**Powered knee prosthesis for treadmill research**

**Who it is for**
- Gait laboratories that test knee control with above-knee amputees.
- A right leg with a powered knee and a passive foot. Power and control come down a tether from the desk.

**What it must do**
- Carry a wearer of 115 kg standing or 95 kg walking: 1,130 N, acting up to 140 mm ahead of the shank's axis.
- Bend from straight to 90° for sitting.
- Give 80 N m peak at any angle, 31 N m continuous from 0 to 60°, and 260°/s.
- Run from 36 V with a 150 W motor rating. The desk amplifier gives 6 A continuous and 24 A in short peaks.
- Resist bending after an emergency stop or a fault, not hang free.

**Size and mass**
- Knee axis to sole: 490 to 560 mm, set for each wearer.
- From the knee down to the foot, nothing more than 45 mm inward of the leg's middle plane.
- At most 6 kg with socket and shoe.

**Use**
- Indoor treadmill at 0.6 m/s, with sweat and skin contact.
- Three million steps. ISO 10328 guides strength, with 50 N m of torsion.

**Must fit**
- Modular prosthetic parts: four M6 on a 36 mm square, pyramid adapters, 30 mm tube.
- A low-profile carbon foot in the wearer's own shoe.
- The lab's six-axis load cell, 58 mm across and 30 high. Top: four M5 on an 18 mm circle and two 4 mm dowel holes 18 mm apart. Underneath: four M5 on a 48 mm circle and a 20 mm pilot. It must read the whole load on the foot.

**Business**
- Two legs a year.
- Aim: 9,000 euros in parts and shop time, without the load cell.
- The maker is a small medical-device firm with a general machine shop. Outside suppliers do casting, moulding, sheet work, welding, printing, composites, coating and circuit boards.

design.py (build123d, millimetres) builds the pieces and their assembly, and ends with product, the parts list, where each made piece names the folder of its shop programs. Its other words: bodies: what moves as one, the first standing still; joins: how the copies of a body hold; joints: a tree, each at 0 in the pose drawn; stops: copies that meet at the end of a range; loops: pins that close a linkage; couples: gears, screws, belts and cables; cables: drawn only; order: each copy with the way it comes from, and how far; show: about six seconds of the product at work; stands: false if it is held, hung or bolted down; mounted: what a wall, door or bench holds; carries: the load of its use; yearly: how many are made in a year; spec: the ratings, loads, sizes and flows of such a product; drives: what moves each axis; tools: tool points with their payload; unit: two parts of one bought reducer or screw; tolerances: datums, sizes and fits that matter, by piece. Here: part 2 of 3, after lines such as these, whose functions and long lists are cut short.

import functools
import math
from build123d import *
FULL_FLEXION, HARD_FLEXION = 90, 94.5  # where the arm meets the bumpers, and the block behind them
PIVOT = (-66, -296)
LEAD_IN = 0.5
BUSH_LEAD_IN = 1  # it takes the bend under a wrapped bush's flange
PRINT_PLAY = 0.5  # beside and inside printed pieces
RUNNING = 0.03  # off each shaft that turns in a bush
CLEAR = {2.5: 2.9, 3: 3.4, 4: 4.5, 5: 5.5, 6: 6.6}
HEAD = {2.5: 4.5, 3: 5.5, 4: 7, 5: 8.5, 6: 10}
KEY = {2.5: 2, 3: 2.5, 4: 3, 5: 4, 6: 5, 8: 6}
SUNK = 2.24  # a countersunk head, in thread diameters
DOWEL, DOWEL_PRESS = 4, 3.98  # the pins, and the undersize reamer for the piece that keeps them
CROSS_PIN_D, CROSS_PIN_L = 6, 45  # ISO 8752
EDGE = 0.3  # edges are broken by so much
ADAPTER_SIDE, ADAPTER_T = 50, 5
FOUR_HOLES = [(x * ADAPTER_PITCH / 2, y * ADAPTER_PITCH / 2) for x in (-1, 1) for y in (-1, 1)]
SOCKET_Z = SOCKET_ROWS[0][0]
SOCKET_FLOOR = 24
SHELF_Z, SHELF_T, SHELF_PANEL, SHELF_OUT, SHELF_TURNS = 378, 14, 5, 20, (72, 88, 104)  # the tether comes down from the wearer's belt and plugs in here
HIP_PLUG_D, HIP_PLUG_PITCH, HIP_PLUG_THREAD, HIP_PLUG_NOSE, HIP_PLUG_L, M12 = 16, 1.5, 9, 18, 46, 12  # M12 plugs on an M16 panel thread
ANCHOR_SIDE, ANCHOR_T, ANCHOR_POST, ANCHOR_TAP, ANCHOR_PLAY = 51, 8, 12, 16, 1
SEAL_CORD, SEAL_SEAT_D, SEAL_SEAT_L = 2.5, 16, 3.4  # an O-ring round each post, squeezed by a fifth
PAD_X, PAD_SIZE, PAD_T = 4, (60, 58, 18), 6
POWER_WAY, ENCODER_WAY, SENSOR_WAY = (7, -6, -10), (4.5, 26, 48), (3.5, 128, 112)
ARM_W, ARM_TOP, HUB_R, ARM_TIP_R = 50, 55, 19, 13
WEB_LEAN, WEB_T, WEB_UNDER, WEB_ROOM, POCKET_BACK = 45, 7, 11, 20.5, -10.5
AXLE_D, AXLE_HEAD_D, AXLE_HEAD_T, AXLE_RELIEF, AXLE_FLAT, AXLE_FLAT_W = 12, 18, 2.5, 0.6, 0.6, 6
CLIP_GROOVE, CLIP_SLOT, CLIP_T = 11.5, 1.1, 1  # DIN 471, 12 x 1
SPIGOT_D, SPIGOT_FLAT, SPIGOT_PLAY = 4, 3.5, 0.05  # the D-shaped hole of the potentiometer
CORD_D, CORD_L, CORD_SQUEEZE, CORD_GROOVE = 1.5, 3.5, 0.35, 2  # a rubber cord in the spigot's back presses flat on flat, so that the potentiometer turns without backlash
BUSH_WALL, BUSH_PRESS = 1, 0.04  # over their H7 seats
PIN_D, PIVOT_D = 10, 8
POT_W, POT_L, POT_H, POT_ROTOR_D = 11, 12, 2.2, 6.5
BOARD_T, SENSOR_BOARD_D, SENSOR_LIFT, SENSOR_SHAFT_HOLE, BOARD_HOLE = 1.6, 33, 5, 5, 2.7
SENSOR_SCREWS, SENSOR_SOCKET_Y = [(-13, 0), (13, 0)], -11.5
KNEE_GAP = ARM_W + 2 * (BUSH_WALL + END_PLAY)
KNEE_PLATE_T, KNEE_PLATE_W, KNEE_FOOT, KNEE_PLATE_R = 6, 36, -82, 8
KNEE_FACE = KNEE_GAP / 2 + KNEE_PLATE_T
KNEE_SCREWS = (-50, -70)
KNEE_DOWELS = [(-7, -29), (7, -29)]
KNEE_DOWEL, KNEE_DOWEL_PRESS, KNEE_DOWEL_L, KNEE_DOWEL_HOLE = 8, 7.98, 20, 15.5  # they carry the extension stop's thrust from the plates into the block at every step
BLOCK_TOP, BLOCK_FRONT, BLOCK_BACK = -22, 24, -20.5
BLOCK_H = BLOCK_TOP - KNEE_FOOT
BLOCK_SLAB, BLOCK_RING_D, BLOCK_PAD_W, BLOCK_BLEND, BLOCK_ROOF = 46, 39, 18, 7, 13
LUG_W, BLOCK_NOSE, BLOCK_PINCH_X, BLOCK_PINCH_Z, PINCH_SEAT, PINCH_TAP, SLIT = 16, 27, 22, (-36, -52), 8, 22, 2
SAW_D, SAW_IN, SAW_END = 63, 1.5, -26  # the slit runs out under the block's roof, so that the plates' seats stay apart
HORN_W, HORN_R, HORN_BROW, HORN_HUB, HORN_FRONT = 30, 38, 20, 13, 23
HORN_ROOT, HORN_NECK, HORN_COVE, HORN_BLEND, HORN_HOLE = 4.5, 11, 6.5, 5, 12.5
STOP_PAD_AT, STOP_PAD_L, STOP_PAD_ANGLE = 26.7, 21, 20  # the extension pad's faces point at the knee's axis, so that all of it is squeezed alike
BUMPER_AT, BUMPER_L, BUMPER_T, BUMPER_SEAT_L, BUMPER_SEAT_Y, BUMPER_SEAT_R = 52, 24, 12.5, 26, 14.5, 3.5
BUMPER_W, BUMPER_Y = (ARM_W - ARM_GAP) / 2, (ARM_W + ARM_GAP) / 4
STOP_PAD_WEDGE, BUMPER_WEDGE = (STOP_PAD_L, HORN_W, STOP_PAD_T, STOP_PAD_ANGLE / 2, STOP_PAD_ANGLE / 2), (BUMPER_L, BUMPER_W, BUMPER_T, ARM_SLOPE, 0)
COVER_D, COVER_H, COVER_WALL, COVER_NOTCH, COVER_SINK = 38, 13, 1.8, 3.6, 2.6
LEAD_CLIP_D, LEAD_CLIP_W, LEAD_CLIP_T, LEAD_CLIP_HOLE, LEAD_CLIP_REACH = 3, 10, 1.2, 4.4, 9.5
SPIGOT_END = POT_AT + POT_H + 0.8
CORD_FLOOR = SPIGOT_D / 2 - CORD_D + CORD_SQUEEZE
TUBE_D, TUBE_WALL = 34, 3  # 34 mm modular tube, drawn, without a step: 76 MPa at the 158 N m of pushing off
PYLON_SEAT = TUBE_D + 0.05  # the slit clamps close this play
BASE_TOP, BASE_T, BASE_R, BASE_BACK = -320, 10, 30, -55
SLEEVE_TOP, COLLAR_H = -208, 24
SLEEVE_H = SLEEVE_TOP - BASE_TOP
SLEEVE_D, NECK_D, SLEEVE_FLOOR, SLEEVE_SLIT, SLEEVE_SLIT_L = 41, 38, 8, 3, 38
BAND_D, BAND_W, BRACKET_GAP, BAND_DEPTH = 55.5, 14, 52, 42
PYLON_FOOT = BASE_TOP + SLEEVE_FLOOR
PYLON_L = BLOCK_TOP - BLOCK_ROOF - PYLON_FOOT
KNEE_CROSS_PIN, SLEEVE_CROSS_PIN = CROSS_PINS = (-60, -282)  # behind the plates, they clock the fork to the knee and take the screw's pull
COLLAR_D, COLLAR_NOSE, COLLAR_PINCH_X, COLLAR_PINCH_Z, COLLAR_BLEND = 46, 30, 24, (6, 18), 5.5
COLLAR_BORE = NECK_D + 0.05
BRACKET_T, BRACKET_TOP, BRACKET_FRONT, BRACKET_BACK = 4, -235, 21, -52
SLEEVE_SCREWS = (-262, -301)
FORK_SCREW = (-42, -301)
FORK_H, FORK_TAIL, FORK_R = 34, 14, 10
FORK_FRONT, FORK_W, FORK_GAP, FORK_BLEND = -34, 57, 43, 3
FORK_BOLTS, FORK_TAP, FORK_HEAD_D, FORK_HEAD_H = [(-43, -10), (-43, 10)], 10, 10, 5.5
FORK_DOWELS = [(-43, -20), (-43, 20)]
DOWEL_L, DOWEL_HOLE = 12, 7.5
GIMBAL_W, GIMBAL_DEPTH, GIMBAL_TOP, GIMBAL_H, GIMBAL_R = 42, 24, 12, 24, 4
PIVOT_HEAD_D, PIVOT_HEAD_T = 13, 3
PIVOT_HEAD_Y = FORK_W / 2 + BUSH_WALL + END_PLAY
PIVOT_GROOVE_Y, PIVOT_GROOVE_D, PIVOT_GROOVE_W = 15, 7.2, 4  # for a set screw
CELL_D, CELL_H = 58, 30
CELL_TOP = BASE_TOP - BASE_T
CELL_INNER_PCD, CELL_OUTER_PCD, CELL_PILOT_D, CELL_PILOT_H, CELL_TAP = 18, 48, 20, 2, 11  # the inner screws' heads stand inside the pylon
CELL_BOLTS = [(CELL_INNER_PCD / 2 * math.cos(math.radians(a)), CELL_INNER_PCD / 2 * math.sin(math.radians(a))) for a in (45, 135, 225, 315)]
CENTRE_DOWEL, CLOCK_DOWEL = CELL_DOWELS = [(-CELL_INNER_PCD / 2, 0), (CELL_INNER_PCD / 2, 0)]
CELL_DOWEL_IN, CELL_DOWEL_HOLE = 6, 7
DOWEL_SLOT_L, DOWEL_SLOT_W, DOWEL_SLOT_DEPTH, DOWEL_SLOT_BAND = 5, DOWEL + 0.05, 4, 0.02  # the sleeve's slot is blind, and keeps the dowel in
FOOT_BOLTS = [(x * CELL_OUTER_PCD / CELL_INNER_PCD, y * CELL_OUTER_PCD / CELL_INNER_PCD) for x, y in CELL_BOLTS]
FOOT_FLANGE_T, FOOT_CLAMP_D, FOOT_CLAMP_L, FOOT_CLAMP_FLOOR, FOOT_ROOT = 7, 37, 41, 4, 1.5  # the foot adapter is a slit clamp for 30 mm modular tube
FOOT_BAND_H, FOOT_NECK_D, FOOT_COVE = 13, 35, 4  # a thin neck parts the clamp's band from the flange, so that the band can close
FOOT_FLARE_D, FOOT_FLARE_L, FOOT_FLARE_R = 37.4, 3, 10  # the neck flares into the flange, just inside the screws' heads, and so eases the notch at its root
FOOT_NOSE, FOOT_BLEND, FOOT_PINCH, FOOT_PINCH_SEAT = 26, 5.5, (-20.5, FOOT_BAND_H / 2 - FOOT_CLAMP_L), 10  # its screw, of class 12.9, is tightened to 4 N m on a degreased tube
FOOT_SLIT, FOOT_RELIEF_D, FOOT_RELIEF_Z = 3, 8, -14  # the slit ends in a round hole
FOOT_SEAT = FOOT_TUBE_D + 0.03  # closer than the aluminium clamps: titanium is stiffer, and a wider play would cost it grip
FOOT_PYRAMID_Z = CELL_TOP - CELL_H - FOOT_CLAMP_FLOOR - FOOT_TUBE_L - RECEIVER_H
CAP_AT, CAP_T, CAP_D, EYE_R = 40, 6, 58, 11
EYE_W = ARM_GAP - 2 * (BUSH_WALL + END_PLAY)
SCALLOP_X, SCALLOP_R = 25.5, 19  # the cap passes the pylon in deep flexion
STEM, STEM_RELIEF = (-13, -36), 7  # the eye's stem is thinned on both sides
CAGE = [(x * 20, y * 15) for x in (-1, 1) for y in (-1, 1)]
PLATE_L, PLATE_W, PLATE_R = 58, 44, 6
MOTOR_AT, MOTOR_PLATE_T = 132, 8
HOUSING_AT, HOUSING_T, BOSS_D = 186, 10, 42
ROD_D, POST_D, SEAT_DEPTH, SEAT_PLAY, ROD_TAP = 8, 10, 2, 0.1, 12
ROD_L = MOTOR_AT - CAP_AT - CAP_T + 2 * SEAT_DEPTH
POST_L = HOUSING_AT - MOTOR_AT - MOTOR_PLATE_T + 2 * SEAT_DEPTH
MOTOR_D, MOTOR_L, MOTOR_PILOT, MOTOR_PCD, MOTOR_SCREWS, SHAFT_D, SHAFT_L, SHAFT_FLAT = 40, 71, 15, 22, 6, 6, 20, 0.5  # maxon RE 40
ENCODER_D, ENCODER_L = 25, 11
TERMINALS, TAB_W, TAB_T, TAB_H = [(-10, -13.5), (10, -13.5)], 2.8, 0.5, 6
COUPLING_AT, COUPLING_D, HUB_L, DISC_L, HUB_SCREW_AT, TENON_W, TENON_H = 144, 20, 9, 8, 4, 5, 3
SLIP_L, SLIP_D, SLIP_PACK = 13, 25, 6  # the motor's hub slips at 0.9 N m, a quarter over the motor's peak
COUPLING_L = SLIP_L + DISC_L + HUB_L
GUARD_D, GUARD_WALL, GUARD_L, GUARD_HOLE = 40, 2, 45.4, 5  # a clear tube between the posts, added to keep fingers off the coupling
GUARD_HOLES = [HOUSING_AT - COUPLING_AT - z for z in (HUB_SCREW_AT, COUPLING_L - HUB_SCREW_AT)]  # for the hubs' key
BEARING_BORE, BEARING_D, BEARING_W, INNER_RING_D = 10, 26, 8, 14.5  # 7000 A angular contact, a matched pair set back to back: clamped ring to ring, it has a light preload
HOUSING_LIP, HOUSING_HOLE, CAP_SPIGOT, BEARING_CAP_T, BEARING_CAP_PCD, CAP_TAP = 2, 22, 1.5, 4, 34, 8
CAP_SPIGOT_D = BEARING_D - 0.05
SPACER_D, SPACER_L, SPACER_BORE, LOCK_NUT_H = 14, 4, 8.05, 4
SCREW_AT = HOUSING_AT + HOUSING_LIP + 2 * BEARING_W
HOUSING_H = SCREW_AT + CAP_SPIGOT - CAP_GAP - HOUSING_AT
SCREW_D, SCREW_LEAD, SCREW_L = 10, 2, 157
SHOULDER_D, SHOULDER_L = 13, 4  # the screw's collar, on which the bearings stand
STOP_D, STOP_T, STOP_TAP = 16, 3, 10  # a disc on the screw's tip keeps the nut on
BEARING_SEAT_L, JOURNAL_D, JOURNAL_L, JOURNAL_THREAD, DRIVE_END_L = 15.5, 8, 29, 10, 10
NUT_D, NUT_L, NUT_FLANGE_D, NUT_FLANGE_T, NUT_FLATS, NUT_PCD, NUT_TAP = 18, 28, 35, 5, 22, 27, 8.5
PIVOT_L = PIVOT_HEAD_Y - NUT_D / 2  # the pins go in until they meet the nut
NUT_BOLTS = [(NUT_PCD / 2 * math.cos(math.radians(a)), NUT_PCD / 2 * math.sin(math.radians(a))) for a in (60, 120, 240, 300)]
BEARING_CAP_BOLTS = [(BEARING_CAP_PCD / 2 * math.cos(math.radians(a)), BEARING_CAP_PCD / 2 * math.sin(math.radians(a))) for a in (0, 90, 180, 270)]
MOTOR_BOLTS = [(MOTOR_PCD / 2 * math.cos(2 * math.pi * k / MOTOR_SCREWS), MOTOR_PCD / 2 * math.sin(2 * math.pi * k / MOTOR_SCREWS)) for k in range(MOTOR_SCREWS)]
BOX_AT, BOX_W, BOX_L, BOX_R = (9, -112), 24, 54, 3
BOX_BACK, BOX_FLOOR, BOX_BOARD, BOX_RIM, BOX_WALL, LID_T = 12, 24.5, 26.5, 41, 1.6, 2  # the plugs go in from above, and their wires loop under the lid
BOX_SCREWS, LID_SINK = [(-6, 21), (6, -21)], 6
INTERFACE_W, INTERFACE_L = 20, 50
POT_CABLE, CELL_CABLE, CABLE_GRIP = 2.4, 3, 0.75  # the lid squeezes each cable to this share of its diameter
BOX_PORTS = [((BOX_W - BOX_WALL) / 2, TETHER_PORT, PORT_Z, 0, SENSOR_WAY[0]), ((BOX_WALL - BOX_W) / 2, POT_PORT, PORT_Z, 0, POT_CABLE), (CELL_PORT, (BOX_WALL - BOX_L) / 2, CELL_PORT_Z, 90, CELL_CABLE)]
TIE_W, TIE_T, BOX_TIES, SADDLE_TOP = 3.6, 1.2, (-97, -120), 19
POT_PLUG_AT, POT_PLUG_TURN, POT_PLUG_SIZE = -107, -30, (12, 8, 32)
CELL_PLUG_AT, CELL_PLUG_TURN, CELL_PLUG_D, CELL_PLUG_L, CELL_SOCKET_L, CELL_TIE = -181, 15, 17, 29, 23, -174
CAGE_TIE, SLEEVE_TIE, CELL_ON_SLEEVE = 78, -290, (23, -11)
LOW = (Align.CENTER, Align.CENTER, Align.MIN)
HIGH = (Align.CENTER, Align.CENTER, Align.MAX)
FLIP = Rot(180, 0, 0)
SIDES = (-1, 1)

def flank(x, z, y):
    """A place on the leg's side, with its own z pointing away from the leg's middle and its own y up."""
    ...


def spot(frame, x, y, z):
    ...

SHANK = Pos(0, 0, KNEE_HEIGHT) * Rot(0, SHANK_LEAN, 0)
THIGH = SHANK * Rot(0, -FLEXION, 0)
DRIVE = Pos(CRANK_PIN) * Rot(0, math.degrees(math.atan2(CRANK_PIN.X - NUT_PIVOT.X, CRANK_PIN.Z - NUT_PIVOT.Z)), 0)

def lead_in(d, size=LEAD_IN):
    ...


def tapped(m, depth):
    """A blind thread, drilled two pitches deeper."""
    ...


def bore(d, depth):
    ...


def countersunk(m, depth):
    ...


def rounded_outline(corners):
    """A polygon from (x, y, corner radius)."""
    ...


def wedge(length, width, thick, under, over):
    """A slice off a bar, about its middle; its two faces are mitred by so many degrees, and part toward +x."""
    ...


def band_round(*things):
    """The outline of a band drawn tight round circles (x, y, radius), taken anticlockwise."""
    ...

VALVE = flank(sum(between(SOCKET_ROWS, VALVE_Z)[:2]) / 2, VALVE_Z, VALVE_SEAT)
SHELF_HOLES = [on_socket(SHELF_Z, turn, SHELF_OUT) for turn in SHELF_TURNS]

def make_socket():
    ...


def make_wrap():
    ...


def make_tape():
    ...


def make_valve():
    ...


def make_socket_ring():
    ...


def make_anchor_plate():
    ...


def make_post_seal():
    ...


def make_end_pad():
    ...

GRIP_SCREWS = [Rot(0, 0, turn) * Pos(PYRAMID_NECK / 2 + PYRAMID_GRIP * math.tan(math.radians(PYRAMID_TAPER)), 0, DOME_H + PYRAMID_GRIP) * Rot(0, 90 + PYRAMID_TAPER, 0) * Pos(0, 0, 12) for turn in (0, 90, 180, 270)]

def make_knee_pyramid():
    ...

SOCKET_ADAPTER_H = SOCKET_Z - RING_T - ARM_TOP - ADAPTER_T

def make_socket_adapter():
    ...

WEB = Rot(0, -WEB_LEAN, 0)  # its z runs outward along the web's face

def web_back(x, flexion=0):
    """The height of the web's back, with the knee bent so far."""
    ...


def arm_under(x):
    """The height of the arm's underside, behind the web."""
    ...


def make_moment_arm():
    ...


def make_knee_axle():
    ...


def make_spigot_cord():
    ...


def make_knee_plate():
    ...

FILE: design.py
def block_slab():
    """The knee block's upper part, in plan."""
    x, y = BLOCK_FRONT, KNEE_GAP / 2
    return rounded_outline([(BLOCK_BACK, -y, 1), (x, -y, 2), (x, -16, BLOCK_BLEND), (BLOCK_NOSE, -10, 2), (BLOCK_NOSE, 10, 2), (x, 16, BLOCK_BLEND), (x, y, 2), (BLOCK_BACK, y, 1)])


def lugged_ring(d, nose, blend, pads=None):
    """A clamp in plan: a ring with its pinch lug in front, and pads for side plates."""
    with BuildSketch() as outline:
        Circle(d / 2)
        Rectangle(nose, LUG_W, align=(Align.MIN, Align.CENTER))
        if pads:
            Rectangle(*pads)
        roots = [v for v in outline.vertices() if abs(math.hypot(v.X, v.Y) - d / 2) < 1e-4 and abs(v.Y) > 1]
        fillet([v for v in outline.vertices() if v.X > nose - 0.1], 1.5)
        fillet([outline.vertices().sort_by_distance(tuple(v))[0] for v in roots], blend)
    return outline.sketch


def block_skirt():
    return lugged_ring(BLOCK_RING_D, BLOCK_NOSE, BLOCK_BLEND, (BLOCK_PAD_W, KNEE_GAP))


def block_side(root=HORN_ROOT):
    """From the side, about the knee's axis: the pad's seat, the horn's crown and brow, a cove over the lug, and behind the slope on which the arm lands."""
    crest = Vector(0, HORN_R).rotate(Axis.Z, WEB_LEAN - STOP_PAD_ANGLE)
    brow = Vector(HORN_FRONT - HORN_BROW, math.sqrt((HORN_R - HORN_BROW) ** 2 - (HORN_FRONT - HORN_BROW) ** 2))
    back, front, foot = BLOCK_BACK - 3, BLOCK_NOSE + 3, KNEE_FOOT - 1
    cove, neck = (HORN_FRONT, BLOCK_TOP - HORN_COVE), (0, web_back(0, HARD_FLEXION))
    with BuildSketch() as outline:
        with BuildLine():
            Polyline(crest, (0, 0), neck, (back, web_back(back, HARD_FLEXION)), (back, foot), (front, foot), (front, cove[1]), cove, (HORN_FRONT, brow.Y))
            RadiusArc((HORN_FRONT, brow.Y), brow.normalized() * HORN_R, -HORN_BROW)
            RadiusArc(brow.normalized() * HORN_R, crest, -HORN_R)
        make_face()
        Circle(HORN_HUB)
        for corner, radius in ((crest.normalized() * HORN_HUB, root), (neck, HORN_NECK), (cove, HORN_COVE)):
            fillet(outline.vertices().sort_by_distance(Vector(corner))[0], radius)
    return outline.sketch


def horn_section():
    """From the front, on the block's top."""
    half, foot, top = HORN_W / 2, HORN_W / 2 + HORN_BLEND + 1, HORN_R - BLOCK_TOP + 1
    return rounded_outline([(-foot, -1, 0), (foot, -1, 0), (foot, 0, 0), (half, 0, HORN_BLEND), (half, top, 0), (-half, top, 0), (-half, 0, HORN_BLEND), (-foot, 0, 0)])


# The middles of the stops on the knee block
EXTENSION_PAD = Pos(0, 0, -BLOCK_TOP) * WEB * Rot(0, STOP_PAD_ANGLE / 2 - 90, 0) * Pos(STOP_PAD_AT, 0, 0)
BUMPER_SEAT_X = BUMPER_T - arm_under(-BUMPER_AT)
BUMPERS = [Pos(BUMPER_SEAT_X - BUMPER_T / 2, s * BUMPER_Y, -BUMPER_AT - BLOCK_TOP) * Rot(0, 90, 0) for s in SIDES]


def bumper_seat(side):
    """Its floor; it is open to the block's side."""
    with BuildSketch(Plane.YZ.offset(BUMPER_SEAT_X)) as outline:
        with Locations((side * KNEE_GAP / 2, -BUMPER_AT - BLOCK_TOP)):
            RectangleRounded(KNEE_GAP - 2 * BUMPER_SEAT_Y, BUMPER_SEAT_L, BUMPER_SEAT_R)
    return outline.sketch


def make_knee_block():
    with BuildPart() as block:
        extrude(block_slab(), amount=-BLOCK_SLAB)
        extrude(block_skirt(), amount=-BLOCK_H)
        extrude(Plane.YZ.offset(BLOCK_BACK) * horn_section(), amount=BLOCK_FRONT - BLOCK_BACK, dir=(1, 0, 0))
        extrude(Plane.XZ * Pos(0, -BLOCK_TOP) * block_side(), amount=KNEE_GAP, both=True, mode=Mode.INTERSECT)
        with Locations(Pos(0, 0, -BLOCK_H) * FLIP):
            bore(PYLON_SEAT, BLOCK_H - BLOCK_ROOF)
            lead_in(PYLON_SEAT)
        for d, z in ((HORN_HOLE, 0), (CROSS_PIN_D, KNEE_CROSS_PIN), *((6, z) for z in KNEE_SCREWS)):
            with Locations(flank(0, z - BLOCK_TOP, KNEE_GAP / 2)):
                bore(d, KNEE_GAP)
        with Locations(*[flank(x, z - BLOCK_TOP, s * KNEE_GAP / 2) for x, z in KNEE_DOWELS for s in SIDES]):
            bore(KNEE_DOWEL_PRESS, KNEE_DOWEL_HOLE)
            lead_in(KNEE_DOWEL_PRESS, EDGE)
        with Locations(*[flank(BLOCK_PINCH_X, z, -LUG_W / 2) for z in BLOCK_PINCH_Z]):
            Cylinder(PINCH_SEAT / 2, 20, align=LOW, mode=Mode.SUBTRACT)
            bore(CLEAR[4], LUG_W / 2)
            bore(4, PINCH_TAP)
        for s in SIDES:
            extrude(bumper_seat(s), amount=-BUMPER_T, mode=Mode.SUBTRACT)
        with BuildSketch(Plane.XZ):  # slit
            with Locations((PYLON_SEAT / 2 - SAW_IN + SAW_D / 2, SAW_END - BLOCK_H / 2)):
                SlotCenterToCenter(BLOCK_H, SAW_D, rotation=90)
        extrude(amount=SLIT / 2, both=True, mode=Mode.SUBTRACT)
    return block.part


def make_extension_pad():
    return wedge(*STOP_PAD_WEDGE)


def make_bumper():
    return wedge(*BUMPER_WEDGE)


def sensor_outline():
    with BuildSketch() as outline:
        Circle(SENSOR_BOARD_D / 2)
        Circle(SENSOR_SHAFT_HOLE / 2, mode=Mode.SUBTRACT)
        with Locations(*SENSOR_SCREWS):
            Circle(BOARD_HOLE / 2, mode=Mode.SUBTRACT)
    return outline.sketch


def make_sensor_board():
    with BuildPart() as board:
        extrude(sensor_outline(), amount=BOARD_T)
    return board.part


def make_knee_cover():
    board_top = SENSOR_LIFT + BOARD_T
    with BuildPart() as cover:
        with Locations((0, 0, PRINT_PLAY)):  # the rim stays off the plate, so that the screws clamp the board
            Cylinder(COVER_D / 2, COVER_H - PRINT_PLAY, align=LOW)
        fillet(cover.edges().sort_by(Axis.Z)[-1], 1.2)
        Cylinder(COVER_D / 2 - COVER_WALL, COVER_H - COVER_WALL, align=LOW, mode=Mode.SUBTRACT)
        with Locations(*[(x, y, COVER_H) for x, y in SENSOR_SCREWS]):
            Cylinder(4.5, COVER_H - board_top, align=HIGH)
            bore(CLEAR[2.5], COVER_H)
            bore(HEAD[2.5] + PRINT_PLAY, COVER_SINK)
        with Locations((0, -COVER_D / 2, 0)):  # the sensor lead leaves downward; its plug can't pass the notch
            Box(COVER_NOTCH, 3 * COVER_WALL, COVER_H - COVER_WALL, align=LOW, mode=Mode.SUBTRACT)
    return cover.part


def make_lead_clip():
    # Drawn shut; the lead runs along y
    loop = LEAD_CLIP_D / 2 + LEAD_CLIP_T
    with BuildPart() as clip:
        with BuildSketch():
            with Locations((LEAD_CLIP_REACH, 0)):
                Circle(LEAD_CLIP_W / 2)
            Rectangle(LEAD_CLIP_REACH, LEAD_CLIP_W, align=(Align.MIN, Align.CENTER))
        extrude(amount=2 * LEAD_CLIP_T)
        with Locations(Pos(0, 0, loop) * Rot(90, 0, 0)):
            Cylinder(loop, LEAD_CLIP_W)
            Cylinder(LEAD_CLIP_D / 2, LEAD_CLIP_W, mode=Mode.SUBTRACT)
        with Locations((LEAD_CLIP_REACH, 0)):
            Hole(LEAD_CLIP_HOLE / 2)
    return clip.part


# Shank
def make_pylon():
    with BuildPart() as pylon:
        Cylinder(TUBE_D / 2, PYLON_L, align=LOW)
        chamfer(pylon.edges().filter_by(GeomType.CIRCLE), LEAD_IN)
        Hole(TUBE_D / 2 - TUBE_WALL)
        with Locations(*[flank(0, z - PYLON_FOOT, TUBE_D / 2) for z in CROSS_PINS]):
            bore(CROSS_PIN_D, TUBE_D)
    return pylon.part


def sleeve_profile():
    """Radius and height of the sleeve's outside, from its foot up."""
    body_r, band_r, neck = SLEEVE_D / 2, BAND_D / 2, SLEEVE_H - COLLAR_H
    bands = [(r, z - BASE_TOP + dz) for z in sorted(SLEEVE_SCREWS) for r, dz in ((body_r, -BAND_W / 2), (band_r, -BAND_W / 2), (band_r, BAND_W / 2), (body_r, BAND_W / 2))]
    return [(body_r - LEAD_IN, 0), (body_r, LEAD_IN), *bands, (body_r, neck), (NECK_D / 2, neck), (NECK_D / 2, SLEEVE_H - LEAD_IN), (NECK_D / 2 - LEAD_IN, SLEEVE_H)]


def dowel_slot():
    with BuildSketch() as outline:
        with Locations(CLOCK_DOWEL):
            SlotOverall(DOWEL_SLOT_L, DOWEL_SLOT_W)
    return outline.sketch


def make_pylon_sleeve():
    with BuildPart() as sleeve:
        with BuildSketch(Plane.XZ):
            Polygon((0, 0), *sleeve_profile(), (0, SLEEVE_H), align=None)
        revolve(axis=Axis.Z)
        Box(BAND_DEPTH, BRACKET_GAP, SLEEVE_H, align=LOW, mode=Mode.INTERSECT)
        with Locations((0, 0, SLEEVE_H)):
            bore(PYLON_SEAT, SLEEVE_H - SLEEVE_FLOOR)
            lead_in(PYLON_SEAT)
        for d, places in ((CLEAR[5], CELL_BOLTS), (DOWEL, [CENTRE_DOWEL])):
            with Locations(*[(x, y, SLEEVE_FLOOR) for x, y in places]):
                bore(d, SLEEVE_FLOOR)
        extrude(dowel_slot(), amount=DOWEL_SLOT_DEPTH, mode=Mode.SUBTRACT)
        chamfer(sleeve.edges(Select.LAST).group_by(Axis.Z)[0], EDGE)
        with Locations(*[flank(0, z - BASE_TOP, s * BRACKET_GAP / 2) for z in SLEEVE_SCREWS for s in SIDES]):
            bore(6, BRACKET_GAP / 2)
        with Locations(flank(0, SLEEVE_CROSS_PIN - BASE_TOP, SLEEVE_D / 2)):
            bore(CROSS_PIN_D, SLEEVE_D)
        with BuildSketch(Plane.YZ):
            with Locations((0, SLEEVE_H)):
                SlotOverall(2 * SLEEVE_SLIT_L, SLEEVE_SLIT, rotation=90)
        extrude(amount=SLEEVE_D, mode=Mode.SUBTRACT)
    return sleeve.part


def collar_outline():
    return lugged_ring(COLLAR_D, COLLAR_NOSE, COLLAR_BLEND)


def make_collar():
    with BuildPart() as collar:
        extrude(collar_outline(), amount=COLLAR_H)
        with Locations(FLIP):
            bore(COLLAR_BORE, COLLAR_H)
            lead_in(COLLAR_BORE)
        with Locations(*[flank(COLLAR_PINCH_X, z, -LUG_W / 2) for z in COLLAR_PINCH_Z]):
            Cylinder(PINCH_SEAT / 2, 20, align=LOW, mode=Mode.SUBTRACT)
            bore(CLEAR[4], LUG_W / 2)
            bore(4, PINCH_TAP)
        Box(COLLAR_NOSE + 1, SLIT, COLLAR_H, align=(Align.MIN, Align.CENTER, Align.MIN), mode=Mode.SUBTRACT)
    return collar.part


def bracket_outline():
    """About the pylon's axis and the base plate's top."""
    corners = [(BRACKET_FRONT, BASE_TOP, 2), (BRACKET_FRONT, BRACKET_TOP, 4), (-21, BRACKET_TOP, 4), (-26, -256, 20), (BRACKET_BACK, -279, 5), (BRACKET_BACK, BASE_TOP, 2)]
    with BuildSketch() as outline:
        add(rounded_outline([(x, z - BASE_TOP, r) for x, z, r in corners]))
        with Locations(*[(x, z - BASE_TOP) for x, z in (FORK_SCREW, *((0, z) for z in SLEEVE_SCREWS))]):
            Circle(CLEAR[6] / 2, mode=Mode.SUBTRACT)
    return outline.sketch


def make_bracket_plate():
    with BuildPart() as plate:
        extrude(bracket_outline(), amount=BRACKET_T)
    return plate.part


def base_outline():
    return rounded_outline([(BASE_BACK, -BASE_R, 5), (BASE_R, -BASE_R, 22), (BASE_R, BASE_R, 22), (BASE_BACK, BASE_R, 5)])


def make_base_plate():
    with BuildPart() as plate:
        extrude(base_outline(), amount=-BASE_T)
        for d, places in ((CLEAR[5], CELL_BOLTS + FORK_BOLTS), (DOWEL_PRESS, [CENTRE_DOWEL, *FORK_DOWELS])):
            with Locations(*places):
                bore(d, BASE_T)
        extrude(dowel_slot(), amount=-BASE_T, mode=Mode.SUBTRACT)
        chamfer(plate.edges(Select.LAST).group_by(Axis.Z)[0], EDGE)
        with Locations(*[Pos(x, y, -BASE_T) * FLIP for x, y in FORK_BOLTS]):
            bore(FORK_HEAD_D, FORK_HEAD_H)
    return plate.part


def fork_outline():
    """From the side, about the nut's pivot."""
    front, back, foot = FORK_FRONT - PIVOT[0], BRACKET_BACK - PIVOT[0], BASE_TOP - PIVOT[1]
    return rounded_outline([(front, foot, 0), (front, 2, 6), (back, FORK_H / 2, 6), (-FORK_TAIL, FORK_H / 2, FORK_R), (-FORK_TAIL, -FORK_H / 2, FORK_R), (back, -FORK_H / 2, 5.5), (back, foot, 0)])


def fork_gap():
    """Between the cheeks, in plan."""
    back = BRACKET_BACK - PIVOT[0]
    return rounded_outline([(back, -FORK_GAP / 2, FORK_BLEND), (back, FORK_GAP / 2, FORK_BLEND), (-30, FORK_GAP / 2, 0), (-30, -FORK_GAP / 2, 0)])


FORK_STEP = BRACKET_BACK - PIVOT[0] - 0.5  # the bracket plates lie ahead of it


def make_nut_fork():
    seat, foot = PIVOT_D + 2 * BUSH_WALL, BASE_TOP - PIVOT[1]
    with BuildPart() as fork:
        extrude(Plane.XZ * fork_outline(), amount=FORK_W / 2, both=True)
        with Locations(*[(FORK_STEP, s * (BRACKET_GAP / 2 + 5), 0) for s in SIDES]):
            Box(30, 10, 60, align=(Align.MIN, Align.CENTER, Align.CENTER), mode=Mode.SUBTRACT)
        extrude(fork_gap(), amount=30, both=True, mode=Mode.SUBTRACT)
        with Locations(*[flank(0, 0, s * FORK_W / 2) for s in SIDES]):
            bore(seat, FORK_W / 2)
            lead_in(seat, BUSH_LEAD_IN)
        with Locations(*[flank(FORK_SCREW[0] - PIVOT[0], FORK_SCREW[1] - PIVOT[1], s * BRACKET_GAP / 2) for s in SIDES]):
            tapped(6, FORK_TAP)
        with Locations(*[Pos(x - PIVOT[0], y, foot) * FLIP for x, y in FORK_BOLTS]):
            tapped(5, FORK_TAP)
        with Locations(*[Pos(x - PIVOT[0], y, foot) * FLIP for x, y in FORK_DOWELS]):
            bore(DOWEL, DOWEL_HOLE)
            lead_in(DOWEL, EDGE)
    return fork.part


def make_load_cell():
    with BuildPart() as cell:
        Cylinder(CELL_D / 2, CELL_H, align=HIGH)
        chamfer(cell.edges().filter_by(GeomType.CIRCLE), 0.8)
        with BuildSketch(Plane.XY.offset(6 - CELL_H)):  # the gap above its sensing plate; the cable leaves the shank's half
            Circle(CELL_D)
            Circle(CELL_D / 2 - 1.5, mode=Mode.SUBTRACT)
        extrude(amount=-1, mode=Mode.SUBTRACT)
        with Locations(Pos(CELL_D / 2 - 1, 0, -18) * Rot(0, 90, 0)):  # cable outlet
            Cylinder(4, 6, align=LOW)
        with Locations(*CELL_BOLTS):
            bore(5, CELL_TAP)
        with Locations(*CELL_DOWELS):
            bore(DOWEL, CELL_DOWEL_HOLE)
        with Locations(Pos(0, 0, -CELL_H) * FLIP):
            bore(CELL_PILOT_D, CELL_PILOT_H + 1)
            with Locations(*FOOT_BOLTS):
                bore(5, CELL_TAP)
    return cell.part


def foot_clamp_outline():
    """In plan, with its lug behind."""
    return Rot(0, 0, 180) * lugged_ring(FOOT_CLAMP_D, FOOT_NOSE, FOOT_BLEND)

def make_foot_adapter():
    with BuildPart() as adapter:
        Cylinder(CELL_D / 2, FOOT_FLANGE_T, align=HIGH)
        Cylinder((CELL_PILOT_D - RUNNING) / 2, CELL_PILOT_H, align=LOW)
        circles = adapter.edges().filter_by(GeomType.CIRCLE)
        chamfer([circles.group_by(SortBy.RADIUS)[-1].sort_by(Axis.Z)[-1], circles.sort_by(Axis.Z)[-1]], LEAD_IN)
        extrude(foot_clamp_outline(), amount=FOOT_CLAMP_L, dir=(0, 0, -1))
        with BuildSketch(Plane.XZ):  # the neck
            neck, rim, band = FOOT_NECK_D / 2, CELL_D / 2, FOOT_BAND_H - FOOT_CLAMP_L
            add(rounded_outline([(neck, -FOOT_FLANGE_T, 0), (neck, band, FOOT_COVE), (rim, band, 0), (rim, -FOOT_FLANGE_T, 0)]))
        revolve(axis=Axis.Z, mode=Mode.SUBTRACT)
        with Locations((0, 0, -FOOT_FLANGE_T)):
            Cone(neck, FOOT_FLARE_D / 2, FOOT_FLARE_L, align=HIGH)
        for end, radius in ((0, FOOT_FLARE_R), (-1, FOOT_ROOT)):
            flare = adapter.faces().filter_by(GeomType.CONE).sort_by(Axis.Z)[0]
            fillet(flare.edges().sort_by(Axis.Z)[end], radius)
        with Locations(Pos(0, 0, -FOOT_CLAMP_L) * FLIP):
            bore(FOOT_SEAT, FOOT_CLAMP_L - FOOT_CLAMP_FLOOR)
            lead_in(FOOT_SEAT)
        with Locations(*FOOT_BOLTS):
            bore(CLEAR[5], FOOT_FLANGE_T)
        with Locations(flank(*FOOT_PINCH, -LUG_W / 2)):
            Cylinder(FOOT_PINCH_SEAT / 2, 20, align=LOW, mode=Mode.SUBTRACT)
            bore(CLEAR[5], LUG_W / 2)
            bore(5, FOOT_CLAMP_D)
        with BuildSketch(Plane.YZ):
            with Locations((0, FOOT_RELIEF_Z)):
                Circle(FOOT_RELIEF_D / 2)
                Rectangle(FOOT_SLIT, FOOT_CLAMP_L, align=(Align.CENTER, Align.MAX))
        extrude(amount=-CELL_D, mode=Mode.SUBTRACT)
    return adapter.part


# Actuator
def eye_outline():
    with BuildSketch() as outline:
        Circle(EYE_R)
        Rectangle(2 * EYE_R, CAP_AT, align=(Align.CENTER, Align.MAX))
    return outline.sketch


def cap_outline():
    with BuildSketch() as outline:
        Circle(CAP_D / 2 + 1)
        Rectangle(CAP_D, 2 * CAP_D, mode=Mode.INTERSECT)
        with Locations((SCALLOP_X + SCALLOP_R, 0)):
            Circle(SCALLOP_R, mode=Mode.SUBTRACT)
    return outline.sketch


def make_motor_cap():
    seat = PIN_D + 2 * BUSH_WALL
    with BuildPart() as cap:
        extrude(Plane.XZ * eye_outline(), amount=EYE_W / 2, both=True)
        extrude(Plane.XY.offset(-CAP_AT) * cap_outline(), amount=-CAP_T)
        with Locations(*[(x, y, -CAP_AT) for x, y in CAGE]):
            bore(CLEAR[4], CAP_T)
        with Locations(*[Pos(x, y, -CAP_AT - CAP_T) * FLIP for x, y in CAGE]):
            bore(ROD_D + SEAT_PLAY, SEAT_DEPTH)
        with Locations(*[flank(0, 0, s * EYE_W / 2) for s in SIDES]):
            bore(seat, EYE_W / 2)
            lead_in(seat, BUSH_LEAD_IN)
        with Locations(*[flank(0, sum(STEM) / 2, s * EYE_W / 2) for s in SIDES]):
            Box(3 * EYE_R, STEM[0] - STEM[1], STEM_RELIEF, align=HIGH, mode=Mode.SUBTRACT)
    return cap.part


def make_tie_rod():
    with BuildPart() as rod:
        Cylinder(ROD_D / 2, ROD_L, align=HIGH)
        chamfer(rod.edges().filter_by(GeomType.CIRCLE), EDGE)
        with Locations(Pos(), Pos(0, 0, -ROD_L) * FLIP):
            tapped(4, ROD_TAP)
    return rod.part


def plate_outline():
    with BuildSketch() as outline:
        RectangleRounded(PLATE_L, PLATE_W, PLATE_R)
    return outline.sketch


def make_motor_plate():
    with BuildPart() as plate:
        extrude(plate_outline(), amount=-MOTOR_PLATE_T)
        bore(MOTOR_PILOT, MOTOR_PLATE_T)
        lead_in(MOTOR_PILOT)
        with Locations(*MOTOR_BOLTS):
            bore(CLEAR[3], MOTOR_PLATE_T)
        with Locations(*CAGE):
            bore(CLEAR[4], MOTOR_PLATE_T)
            bore(ROD_D + SEAT_PLAY, SEAT_DEPTH)
        with Locations(*[Pos(x, y, -MOTOR_PLATE_T) * FLIP for x, y in CAGE]):
            bore(POST_D + SEAT_PLAY, SEAT_DEPTH)
    return plate.part


def make_post():
    with BuildPart() as post:
        Cylinder(POST_D / 2, POST_L, align=HIGH)
        chamfer(post.edges().filter_by(GeomType.CIRCLE), EDGE)
        bore(CLEAR[4], POST_L)
    return post.part


def make_coupling_guard():
    with BuildPart() as guard:
        Cylinder(GUARD_D / 2, GUARD_L, align=LOW)
        Hole(GUARD_D / 2 - GUARD_WALL)
        with Locations(*[Pos(-GUARD_D / 2, 0, z) * Rot(0, -90, 0) for z in GUARD_HOLES]):
            bore(GUARD_HOLE, 2 * GUARD_WALL)
    return guard.part


def make_bearing_housing():
    with BuildPart() as housing:
        extrude(plate_outline(), amount=-HOUSING_T)
        Cylinder(BOSS_D / 2, HOUSING_H, align=HIGH)
        bore(HOUSING_HOLE, HOUSING_H)
        with Locations(*CAGE):
            bore(CLEAR[4], HOUSING_T)
            bore(POST_D + SEAT_PLAY, SEAT_DEPTH)
        with Locations(Pos(0, 0, -HOUSING_H) * FLIP):
            bore(BEARING_D, HOUSING_H - HOUSING_LIP)
            lead_in(BEARING_D)
            with Locations(*BEARING_CAP_BOLTS):
                tapped(3, CAP_TAP)
    return housing.part


def make_bearing_cap():
    with BuildPart() as cap:
        Cylinder(BOSS_D / 2, BEARING_CAP_T, align=HIGH)
        chamfer(cap.edges().sort_by(Axis.Z)[0], LEAD_IN)
        Cylinder(CAP_SPIGOT_D / 2, CAP_SPIGOT, align=LOW)
        Hole(HOUSING_HOLE / 2)
        with Locations(*[Pos(x, y, -BEARING_CAP_T) * FLIP for x, y in BEARING_CAP_BOLTS]):
            countersunk(3, BEARING_CAP_T)
    return cap.part


def make_bearing_spacer():
    return washer(SPACER_BORE, SPACER_D, SPACER_L)


def gimbal_outline():
    with BuildSketch() as outline:
        RectangleRounded(GIMBAL_DEPTH, GIMBAL_W, GIMBAL_R)
    return outline.sketch


def make_gimbal():
    with BuildPart() as gimbal:
        extrude(Plane.XY.offset(GIMBAL_TOP) * gimbal_outline(), amount=-GIMBAL_H)
        with Locations((0, 0, GIMBAL_TOP)):
            bore(NUT_D, GIMBAL_H)
            lead_in(NUT_D)
            with Locations(*NUT_BOLTS):
                tapped(4, NUT_TAP)
        with Locations(*[flank(0, 0, s * GIMBAL_W / 2) for s in SIDES]):
            bore(PIVOT_D, GIMBAL_W / 2)
            lead_in(PIVOT_D)
        with Locations(*[(0, s * PIVOT_GROOVE_Y, 0) for s in SIDES]):  # set screws onto the pins
            bore(4, GIMBAL_H - GIMBAL_TOP)
    return gimbal.part


def make_pivot_pin():
    with BuildPart() as pin:
        Cylinder(PIVOT_HEAD_D / 2, PIVOT_HEAD_T, align=LOW)
        Cylinder((PIVOT_D - RUNNING) / 2, PIVOT_L, align=HIGH)
        ends = pin.edges().filter_by(GeomType.CIRCLE).sort_by(Axis.Z)
        chamfer([ends[0], ends[-1]], LEAD_IN)
        with Locations((0, 0, -AXLE_RELIEF)):  # run-out for the grinding wheel
            Torus(PIVOT_D / 2, AXLE_RELIEF, mode=Mode.SUBTRACT)
        with BuildSketch(Plane.XY.offset(PIVOT_GROOVE_Y - PIVOT_HEAD_Y)):
            Circle(PIVOT_D)
            Circle(PIVOT_GROOVE_D / 2, mode=Mode.SUBTRACT)
        extrude(amount=PIVOT_GROOVE_W / 2, both=True, mode=Mode.SUBTRACT)
    return pin.part


def make_stop_disc():
    with BuildPart() as disc:
        Cylinder(STOP_D / 2, STOP_T, align=HIGH)
        chamfer(disc.edges().filter_by(GeomType.CIRCLE), LEAD_IN)
        countersunk(4, STOP_T)
    return disc.part


# Bought drive parts
def flatted(start, length):
    """The flat for a set screw on a 6 mm shaft end."""
    with Locations((SHAFT_FLAT - SHAFT_D / 2, 0, start)):
        Box(2, SHAFT_D, length, align=(Align.MAX, Align.CENTER, Align.MIN), mode=Mode.SUBTRACT)


def make_motor():
    with BuildPart() as motor:
        Cylinder(MOTOR_D / 2, MOTOR_L, align=LOW)
        chamfer(motor.edges().filter_by(GeomType.CIRCLE), 0.8)
        with BuildSketch(Plane.XY.offset(5), Plane.XY.offset(MOTOR_L - 16)):  # seams of flange and brush cover
            Circle(MOTOR_D)
            Circle(MOTOR_D / 2 - 0.4, mode=Mode.SUBTRACT)
        extrude(amount=0.8, mode=Mode.SUBTRACT)
        Cylinder((MOTOR_PILOT - 0.02) / 2, 2, align=HIGH)
        with Locations(*[(x, y, MOTOR_L) for x, y in TERMINALS]):
            Box(TAB_W, TAB_T, TAB_H, align=LOW)
        with Locations(*[Pos(x, y, 0) * FLIP for x, y in MOTOR_BOLTS]):
            bore(3, 5)
        with Locations((0, 0, MOTOR_L)):
            bore(SHAFT_D + 0.06, MOTOR_L + 2)
        with Locations((0, 0, 8)):
            Cylinder(16, 46, align=LOW, mode=Mode.SUBTRACT)
    return motor.part


def make_motor_rotor():
    with BuildPart() as rotor:
        with Locations((0, 0, -SHAFT_L)):
            Cylinder(SHAFT_D / 2, SHAFT_L + MOTOR_L - 1, align=LOW)
        chamfer(rotor.edges().sort_by(Axis.Z)[0], 0.4)
        with Locations((0, 0, 8.05)):
            Cylinder(15.5, 45.9, align=LOW)
        flatted(-SHAFT_L, 12)
    return rotor.part


def make_encoder():
    with BuildPart() as encoder:
        Cylinder(ENCODER_D / 2, ENCODER_L, align=LOW)
        chamfer(encoder.edges().sort_by(Axis.Z)[-1], 1)
        with Locations((0, -ENCODER_D / 2, ENCODER_L / 2 + 1)):  # keyed ten-pin header with its plug
            Box(11, 14, 6)
    return encoder.part


def make_receptacle():
    with BuildPart() as flag:
        with Locations((0, -3.5, 0.5)):
            Box(5, 11, 7, align=LOW)
        fillet(flag.edges().filter_by(Axis.Y), 1)
        Box(TAB_W, TAB_T - 0.04, TAB_H, align=LOW, mode=Mode.SUBTRACT)  # its rolled springs grip the tab
    return flag.part


def oldham_hub(length):
    with BuildPart() as hub:
        Cylinder(COUPLING_D / 2, length, align=HIGH)
        chamfer(hub.edges().sort_by(Axis.Z)[-1], LEAD_IN)
        with Locations((0, 0, -length)):
            Box(COUPLING_D, TENON_W, TENON_H, align=HIGH)
        Cylinder(COUPLING_D / 2, 60, mode=Mode.INTERSECT)
        bore(SHAFT_D, length)
        with Locations(Pos(-COUPLING_D / 2, 0, -HUB_SCREW_AT) * Rot(0, -90, 0)):
            bore(4, COUPLING_D / 2)
    return hub.part


def make_coupling_hub():
    return oldham_hub(HUB_L)


def make_slip_hub():
    with BuildPart() as hub:
        add(oldham_hub(SLIP_L))
        with Locations((0, 0, -SLIP_L)):
            add(washer(SHAFT_D, SLIP_D, SLIP_PACK))
        with BuildSketch(*[Plane.XY.offset(SLIP_PACK * k / 3 - SLIP_L) for k in (1, 2)]):
            Circle(SLIP_D)
            Circle(SLIP_D / 2 - 1, mode=Mode.SUBTRACT)
        extrude(amount=0.3, both=True, mode=Mode.SUBTRACT)
    return hub.part


def make_coupling_disc():
    with BuildPart() as disc:
        Cylinder(COUPLING_D / 2, DISC_L, align=HIGH)
        with Locations(Pos(), Pos(0, 0, -DISC_L) * Rot(0, 0, 90) * FLIP):
            Box(COUPLING_D, TENON_W, TENON_H + 0.3, align=HIGH, mode=Mode.SUBTRACT)
    return disc.part


def make_ball_screw():
    with BuildPart() as screw:
        Cylinder(SCREW_D / 2, SCREW_L, align=HIGH)
        chamfer(screw.edges().sort_by(Axis.Z)[0], LEAD_IN)
        Cylinder(SHOULDER_D / 2, SHOULDER_L, align=HIGH)
        Cylinder(BEARING_BORE / 2, BEARING_SEAT_L, align=LOW)
        chamfer(screw.edges().sort_by(Axis.Z)[-1], EDGE)
        Cylinder(JOURNAL_D / 2, JOURNAL_L, align=LOW)
        Cylinder(SHAFT_D / 2, JOURNAL_L + DRIVE_END_L, align=LOW)
        chamfer(screw.edges().sort_by(Axis.Z)[-1], 0.4)
        with BuildSketch(Plane.XY.offset(JOURNAL_L - JOURNAL_THREAD)):  # run-out of the lock nuts' thread
            Circle(JOURNAL_D)
            Circle(JOURNAL_D / 2 - 0.7, mode=Mode.SUBTRACT)
        extrude(amount=-1.5, mode=Mode.SUBTRACT)
        with Locations(Rot(0, 0, 90)):
            flatted(JOURNAL_L + 1, DRIVE_END_L)
        with Locations(Pos(0, 0, -SCREW_L) * FLIP):
            tapped(4, STOP_TAP)
    return screw.part


def make_ball_nut():
    with BuildPart() as nut:
        Cylinder(NUT_FLANGE_D / 2, NUT_FLANGE_T, align=LOW)
        Box(NUT_FLATS, NUT_FLANGE_D, NUT_FLANGE_T, align=LOW, mode=Mode.INTERSECT)
        with Locations(*NUT_BOLTS):
            Hole(CLEAR[4] / 2)
        Cylinder((NUT_D - 0.02) / 2, NUT_L - NUT_FLANGE_T, align=HIGH)
        chamfer(nut.edges().filter_by(GeomType.CIRCLE).sort_by(Axis.Z)[0], 0.8)
        Hole(SCREW_D / 2 + 0.05)
        with Locations((0, 0, NUT_FLANGE_T), (0, 0, NUT_FLANGE_T - NUT_L)):  # seats of the wipers
            Cylinder(SCREW_D / 2 + 2, 2, mode=Mode.SUBTRACT)
    return nut.part


def ball_race(inside, outside, tongue):
    with BuildPart() as ring:
        Cylinder(outside / 2, BEARING_W, align=LOW)
        Hole(inside / 2)
        with BuildSketch(Plane.XY.offset(BEARING_W / 2)):
            Circle(INNER_RING_D / 2 + (2 if tongue else 2.05))
            Circle(INNER_RING_D / 2 - 1, mode=Mode.SUBTRACT)
        extrude(amount=1.5 if tongue else 1.53, both=True, mode=Mode.ADD if tongue else Mode.SUBTRACT)
    return ring.part


# Sensors, box and plugs
def make_potentiometer():
    with BuildPart() as pot:
        Box(POT_W, POT_L, POT_H, align=LOW)
        chamfer(pot.edges().filter_by(Axis.Z), 1.5)
        Hole(POT_ROTOR_D / 2 + 0.03)
        with Locations((0, 0, POT_H / 2)):
            Cylinder(POT_ROTOR_D / 2 + 1.1, 0.9, mode=Mode.SUBTRACT)
    return pot.part


def make_potentiometer_rotor():
    with BuildPart() as rotor:
        with Locations((0, 0, POT_H / 2)):
            Cylinder(POT_ROTOR_D / 2, POT_H - 0.2)
            Cylinder(POT_ROTOR_D / 2 + 1, 0.8)
        with BuildSketch():
            Circle(SPIGOT_D / 2)
            with Locations((0, SPIGOT_D / 2 - SPIGOT_FLAT)):
                Rectangle(SPIGOT_D, 1, align=(Align.CENTER, Align.MAX), mode=Mode.SUBTRACT)
        extrude(amount=POT_H, mode=Mode.SUBTRACT)
    return rotor.part


def on_pylon(turn, out, z):
    """A place against the pylon, so many degrees forward from its outer side."""
    return Rot(0, 0, turn) * Pos(0, -TUBE_D / 2 - out, z)


def cable_tie(things, head):
    """Drawn tight round circles (x, y, radius), with its head on the first, so many degrees from +x."""
    with BuildPart() as tie:
        extrude(band_round(*[(x, y, r + TIE_T) for x, y, r in things]), amount=TIE_W / 2, both=True)
        with Locations(Pos(*things[0][:2]) * Rot(0, 0, head) * Pos(things[0][2] + 2.6, 0, 0)):
            Box(4.6, 6.4, 6.2)
        extrude(band_round(*things), amount=TIE_W, both=True, mode=Mode.SUBTRACT)
    return tie.part


def box_bundle(grow=0):
    """What the box's ties go round: the pylon, the potentiometer's plug and the box's saddle."""
    w, t, _ = POT_PLUG_SIZE
    plug = [spot(on_pylon(POT_PLUG_TURN, t - 1, 0), s * (w / 2 - 1), 0, 0) for s in SIDES]
    return [(0, 0, TUBE_D / 2 + grow), *[(p.X, p.Y, 1 + grow) for p in plug], (BOX_AT[0] + BOX_W / 2 - 4, 3 - SADDLE_TOP, 3 + grow)]


def make_box():
    pylon = Plane.XZ * Pos(-BOX_AT[0], 0, 0)
    with BuildPart() as box:
        with BuildSketch(Plane.XY.offset(BOX_BACK)):
            RectangleRounded(BOX_W, BOX_L, BOX_R)
        extrude(amount=BOX_RIM - PRINT_PLAY - BOX_BACK)  # the lid bears on the board, not on the rim
        with BuildSketch(Plane.XY.offset(BOX_FLOOR)):
            RectangleRounded(BOX_W - 2 * BOX_WALL, BOX_L - 2 * BOX_WALL, BOX_R - BOX_WALL)
        extrude(amount=BOX_RIM, mode=Mode.SUBTRACT)
        with Locations(*[(x, y, BOX_BOARD) for x, y in BOX_SCREWS]):
            Cylinder(2.8, BOX_BOARD - BOX_FLOOR, align=HIGH)
            bore(1.7, 6.5)
        with BuildSketch(pylon):  # saddle
            Circle(TUBE_D / 2)
        extrude(amount=BOX_L, both=True, mode=Mode.SUBTRACT)
        for z in BOX_TIES:  # tunnels for the ties
            tunnel = Pos(-BOX_AT[0], z - BOX_AT[1], 0) * Rot(-90, 0, 0) * (band_round(*box_bundle(TIE_T + 0.8)) - band_round(*box_bundle()))
            extrude(tunnel, amount=TIE_W / 2 + 0.6, both=True, mode=Mode.SUBTRACT)
        for x, y, z, turn, d in BOX_PORTS:  # cable notches
            with Locations(Pos(x, y, z - CABLE_GRIP * d / 2) * Rot(0, 0, turn)):
                Box(2 * BOX_WALL, d + PRINT_PLAY, BOX_RIM, align=LOW, mode=Mode.SUBTRACT)
    return box.part


def make_box_lid():
    post = BOX_RIM - BOX_BOARD - BOARD_T
    with BuildPart() as lid:
        with BuildSketch():
            RectangleRounded(BOX_W, BOX_L, BOX_R)
        extrude(amount=LID_T)
        chamfer(lid.edges().group_by(Axis.Z)[-1], 0.6)
        with Locations(*[(x, y, LID_T) for x, y in BOX_SCREWS]):
            Cylinder(2.6, LID_T + post, align=HIGH)
            Cylinder(3.6, LID_SINK + BOX_WALL, align=HIGH)
            bore(BOARD_HOLE, LID_T + post)
            bore(4.8, LID_SINK)
        for x, y, z, turn, d in BOX_PORTS:  # tongues that grip the cables in their notches
            with Locations(Pos(x, y) * Rot(0, 0, turn)):
                Box(BOX_WALL, d - PRINT_PLAY, BOX_RIM - z - CABLE_GRIP * d / 2, align=HIGH)
    return lid.part


def interface_outline():
    with BuildSketch() as outline:
        RectangleRounded(INTERFACE_W, INTERFACE_L, 1.5)
        with Locations(*BOX_SCREWS):
            Circle(BOARD_HOLE / 2, mode=Mode.SUBTRACT)
    return outline.sketch


def make_interface_board():
    with BuildPart() as board:
        extrude(interface_outline(), amount=BOARD_T)
    return board.part


def make_sensor_plug():
    w, t, length = POT_PLUG_SIZE
    with BuildPart() as plug:
        Box(w, t, length)
        fillet(plug.edges().filter_by(Axis.Z), 1)
        with Locations((0, -t / 2, 0)):  # latch
            Box(4, 3, 10)
    return plug.part


def round_plug(d, length, cable):
    """A cable plug with a ribbed grip and a bend relief; its face lies on z = 0."""
    with BuildPart() as plug:
        Cylinder(d / 2, length - 7, align=LOW)
        chamfer(plug.edges().filter_by(GeomType.CIRCLE), 0.6)
        with Locations((0, 0, length - 7)):
            Cone(d / 2 - 2, cable / 2 + 1.2, 7, align=LOW)
        with BuildSketch(*[Plane.XY.offset(z) for z in (11, 13.5)]):
            Circle(d)
            Circle(d / 2 - 0.5, mode=Mode.SUBTRACT)
        extrude(amount=1, mode=Mode.SUBTRACT)
        with Locations((0, 0, length)):
            bore(cable, 6)
    return plug.part


def panel_plug(cable, pins, pin_d):
    """A keyed M12 plug with a panel thread and a back shell."""
    depth, mouth = HIP_PLUG_NOSE - HIP_PLUG_THREAD, 8.4
    with BuildPart() as plug:
        Cylinder(M12 / 2, depth, align=LOW)
        with Locations((0, 0, HIP_PLUG_NOSE)):
            Cylinder(HIP_PLUG_D / 2, HIP_PLUG_THREAD, align=HIGH)
            Cylinder(HIP_PLUG_D / 2 + 2, 2.5, align=LOW)
            add(round_plug(HIP_PLUG_D + 1, HIP_PLUG_L - HIP_PLUG_NOSE, cable))
        Cylinder(mouth / 2, depth, align=LOW, mode=Mode.SUBTRACT)
        with Locations((0, mouth / 2, 0)):  # key
            Box(1.2, 1.4, depth, align=LOW)
        with Locations((0, 0, depth)), PolarLocations(2.6, pins):
            Cylinder(pin_d / 2, 6, align=HIGH)
    return plug.part


# Standard parts
def key_socket(m, z, depth):
    with BuildSketch(Plane.XY.offset(z)) as hexagon:
        RegularPolygon(m / 2, 6, major_radius=False)
    extrude(hexagon.sketch, amount=-depth, mode=Mode.SUBTRACT)


@functools.cache
def cap_screw(m, length):
    with BuildPart() as screw:
        Cylinder(m / 2, length, align=HIGH)
        Cylinder(HEAD[m] / 2, m, align=LOW)
        ends = screw.edges().filter_by(GeomType.CIRCLE).sort_by(Axis.Z)
        chamfer([ends[0], ends[-1]], 0.1 * m)
        key_socket(KEY[m], m, 0.55 * m)
    return screw.part


@functools.cache
def sunk_screw(m, length):
    with BuildPart() as screw:
        Cylinder(m / 2, length, align=HIGH)
        chamfer(screw.edges().sort_by(Axis.Z)[0], 0.1 * m)
        Cone(m / 2, SUNK * m / 2, (SUNK - 1) * m / 2, align=HIGH)
        key_socket(round(1.3 * m) / 2, 0, 0.44 * m)
    return screw.part


@functools.cache
def set_screw(m, length):
    with BuildPart() as screw:
        Cylinder(m / 2, length, align=HIGH)
        chamfer(screw.edges().sort_by(Axis.Z)[0], 0.6)
        key_socket(m / 2, 0, 0.39 * length)
    return screw.part


@functools.cache
def shoulder_screw(d, length, m, thread, head, height):
    """ISO 7379; the shoulder's end lies on z = 0."""
    with BuildPart() as screw:
        Cylinder((d - RUNNING) / 2, length, align=LOW)
        with Locations((0, 0, length)):
            Cylinder(head / 2, height, align=LOW)
        Cylinder(m / 2, thread, align=HIGH)
        ends = screw.edges().filter_by(GeomType.CIRCLE).sort_by(Axis.Z)
        chamfer([ends[0], ends[-1]], 0.6)
        key_socket(d / 2, length + height, 0.6 * height)
    return screw.part


def make_lid_screw():
    with BuildPart() as screw:
        Cylinder(1.1, 16, align=HIGH)
        chamfer(screw.edges().sort_by(Axis.Z)[0], 0.8)
        Cylinder(2.1, 1.8, align=LOW)
        fillet(screw.edges().sort_by(Axis.Z)[-1], 0.8)
        with Locations((0, 0, 1.8), Pos(0, 0, 1.8) * Rot(0, 0, 90)):
            Box(2.2, 0.5, 1, align=HIGH, mode=Mode.SUBTRACT)
    return screw.part


@functools.cache
def hex_nut(m, flats, height, collar=0):
    with BuildPart() as nut:
        with BuildSketch():
            RegularPolygon(flats / 2, 6, major_radius=False)
        extrude(amount=height)
        if collar:
            Cylinder(flats / 2 - 0.4, height + collar, align=LOW)
        Hole(m / 2)
    return nut.part


@functools.cache
def washer(inside, outside, thick):
    with BuildPart() as ring:
        Cylinder(outside / 2, thick, align=LOW)
        Hole(inside / 2)
    return ring.part


@functools.cache
def dowel(length, d=DOWEL):
    with BuildPart() as pin:
        Cylinder(d / 2, length, align=LOW)
        chamfer(pin.edges().filter_by(GeomType.CIRCLE), 0.3)
    return pin.part


def make_cross_pin():
    with BuildPart() as pin:
        Cylinder(CROSS_PIN_D / 2, CROSS_PIN_L)
        chamfer(pin.edges().filter_by(GeomType.CIRCLE), 0.6)
        Hole(CROSS_PIN_D / 2 - 1.2)
        Box(0.7, CROSS_PIN_D, CROSS_PIN_L, align=(Align.CENTER, Align.MIN, Align.CENTER), mode=Mode.SUBTRACT)  # the slot lies in the line of the load
    return pin.part


@functools.cache
def bush(inside, length, flange):
    """Wrapped and PTFE-lined; the flange stands on z = 0."""
    with BuildPart() as sleeve:
        Cylinder((inside + BUSH_PRESS) / 2 + BUSH_WALL, length - BUSH_WALL, align=HIGH)
        chamfer(sleeve.edges().sort_by(Axis.Z)[0], 0.3)
        Cylinder(flange / 2, BUSH_WALL, align=LOW)
        Hole(inside / 2)
    return sleeve.part


def make_circlip():
    inner, lug, gap = CLIP_GROOVE / 2, 3.3, 3.3
    with BuildPart() as ring:
        with BuildSketch():
            with Locations((0, 0.36)):
                Circle(inner + 1.44)
            with Locations(*[(s * (gap + lug) / 2, -0.6 * inner) for s in SIDES]):
                Rectangle(lug, inner + lug, align=(Align.CENTER, Align.MAX))
            Circle(inner + lug, mode=Mode.INTERSECT)
            Circle(inner, mode=Mode.SUBTRACT)
            Rectangle(gap, 3 * inner, align=(Align.CENTER, Align.MAX), mode=Mode.SUBTRACT)
            with Locations(*[(s * (gap + lug) / 2, -6.5) for s in SIDES]):
                Circle(0.85, mode=Mode.SUBTRACT)
        extrude(amount=CLIP_T)
    return ring.part


def make_box_tie():
    return cable_tie(box_bundle(), 60)


def make_plug_tie():
    plug = spot(on_pylon(CELL_PLUG_TURN, CELL_PLUG_D / 2, 0), 0, 0, 0)
    return cable_tie([(0, 0, TUBE_D / 2), (plug.X, plug.Y, CELL_PLUG_D / 2)], 60)


def make_sleeve_tie():
    return cable_tie([(0, 0, SLEEVE_D / 2), (*CELL_ON_SLEEVE, CELL_CABLE / 2)], 30)


def make_cage_tie():
    rods = [(x, y, ROD_D / 2) for x, y in CAGE]
    return cable_tie([rods[1], rods[0], (*POWER_ON_CAGE, POWER_WAY[0] / 2 + 0.6), rods[2], rods[3], (0, 0, MOTOR_D / 2)], 180)


POWER_ON_CAGE, ENCODER_ON_CAGE = (4, -24), (-2.6, -22.6)
BOX = SHANK * Pos(BOX_AT[0], 0, BOX_AT[1]) * Rot(90, 0, 0)
KNEE_SIDE = SHANK * flank(0, 0, -KNEE_FACE)
AXLE = THIGH * Rot(90, 0, 0)
KNEE_PYRAMID = THIGH * Pos(0, 0, ARM_TOP + ADAPTER_T)
FOOT_PYRAMID = SHANK * Pos(0, 0, FOOT_PYRAMID_Z)
BLOCK = SHANK * Pos(0, 0, BLOCK_TOP)
COLLAR = SHANK * Pos(0, 0, SLEEVE_TOP - COLLAR_H)
CELL_FOOT = SHANK * Pos(0, 0, CELL_TOP - CELL_H)
MOTOR = DRIVE * Pos(0, 0, -MOTOR_AT)
SCREW = DRIVE * Pos(0, 0, -SCREW_AT)
SCREW_TIP = SCREW * Pos(0, 0, -SCREW_L - STOP_T) * FLIP
UPPER_HUB = DRIVE * Pos(0, 0, -COUPLING_AT)
LOWER_HUB = UPPER_HUB * Pos(0, 0, -COUPLING_L) * Rot(0, 0, 90) * FLIP
POT_PLUG = SHANK * on_pylon(POT_PLUG_TURN, POT_PLUG_SIZE[1] / 2, POT_PLUG_AT)
CELL_PLUG = SHANK * on_pylon(CELL_PLUG_TURN, CELL_PLUG_D / 2, CELL_PLUG_AT)
POWER_PLUG, ENCODER_PLUG, SENSOR_PLUG = HIP_PLUGS = [THIGH * Pos(p) * Pos(0, 0, HIP_PLUG_NOSE - SHELF_PANEL) * FLIP for p in SHELF_HOLES]

if __name__ == "__main__":
    knee_plate, bumper, bracket_plate, tie_rod, post, seal = make_knee_plate(), make_bumper(), make_bracket_plate(), make_tie_rod(), make_post(), make_post_seal()
    inner_ring, outer_ring = ball_race(BEARING_BORE, INNER_RING_D, True), ball_race(INNER_RING_D + 1, BEARING_D, False)
    box_tie, receptacle, lid_screw, cross_pin, pivot_pin = make_box_tie(), make_receptacle(), make_lid_screw(), make_cross_pin(), make_pivot_pin()
    assembly = Compound(children=[
        THIGH * make_socket(),  # Socket-1
        THIGH * make_wrap(),  # Wrap-1
        THIGH * make_tape(),  # Tape-1
        THIGH * VALVE * make_valve(),  # Suction valve-1
        THIGH * Pos(PAD_X, 0, SOCKET_Z + SOCKET_FLOOR) * make_end_pad(),  # End pad-1
        THIGH * Pos(0, 0, SOCKET_Z + SOCKET_FLOOR - ANCHOR_T) * make_anchor_plate(),  # Anchor plate-1
        *[THIGH * Pos(x, y, SOCKET_Z + SOCKET_FLOOR - ANCHOR_T - SEAL_SEAT_L + SEAL_CORD / 2) * seal for x, y in FOUR_HOLES],  # Post seal
        THIGH * Pos(0, 0, SOCKET_Z) * make_socket_ring(),  # Socket ring-1
        KNEE_PYRAMID * make_socket_adapter(),  # Socket adapter-1
        *[KNEE_PYRAMID * Pos(x, y, SOCKET_ADAPTER_H - ADAPTER_T) * FLIP * sunk_screw(6, 25) for x, y in FOUR_HOLES],  # Socket screw
        *[base * place * set_screw(8, 12) for base in (KNEE_PYRAMID, FOOT_PYRAMID) for place in GRIP_SCREWS],  # Alignment screw
        KNEE_PYRAMID * make_knee_pyramid(),  # Knee pyramid-1
        *[KNEE_PYRAMID * Pos(x, y, 0) * sunk_screw(6, 16) for x, y in FOUR_HOLES],  # Pyramid screw
        THIGH * make_moment_arm(),  # Moment arm-1
        AXLE * make_knee_axle(),  # Knee axle-1

        AXLE * Pos(0, CORD_FLOOR + CORD_D / 2, SPIGOT_END - EDGE) * make_spigot_cord(),  # Spigot cord-1
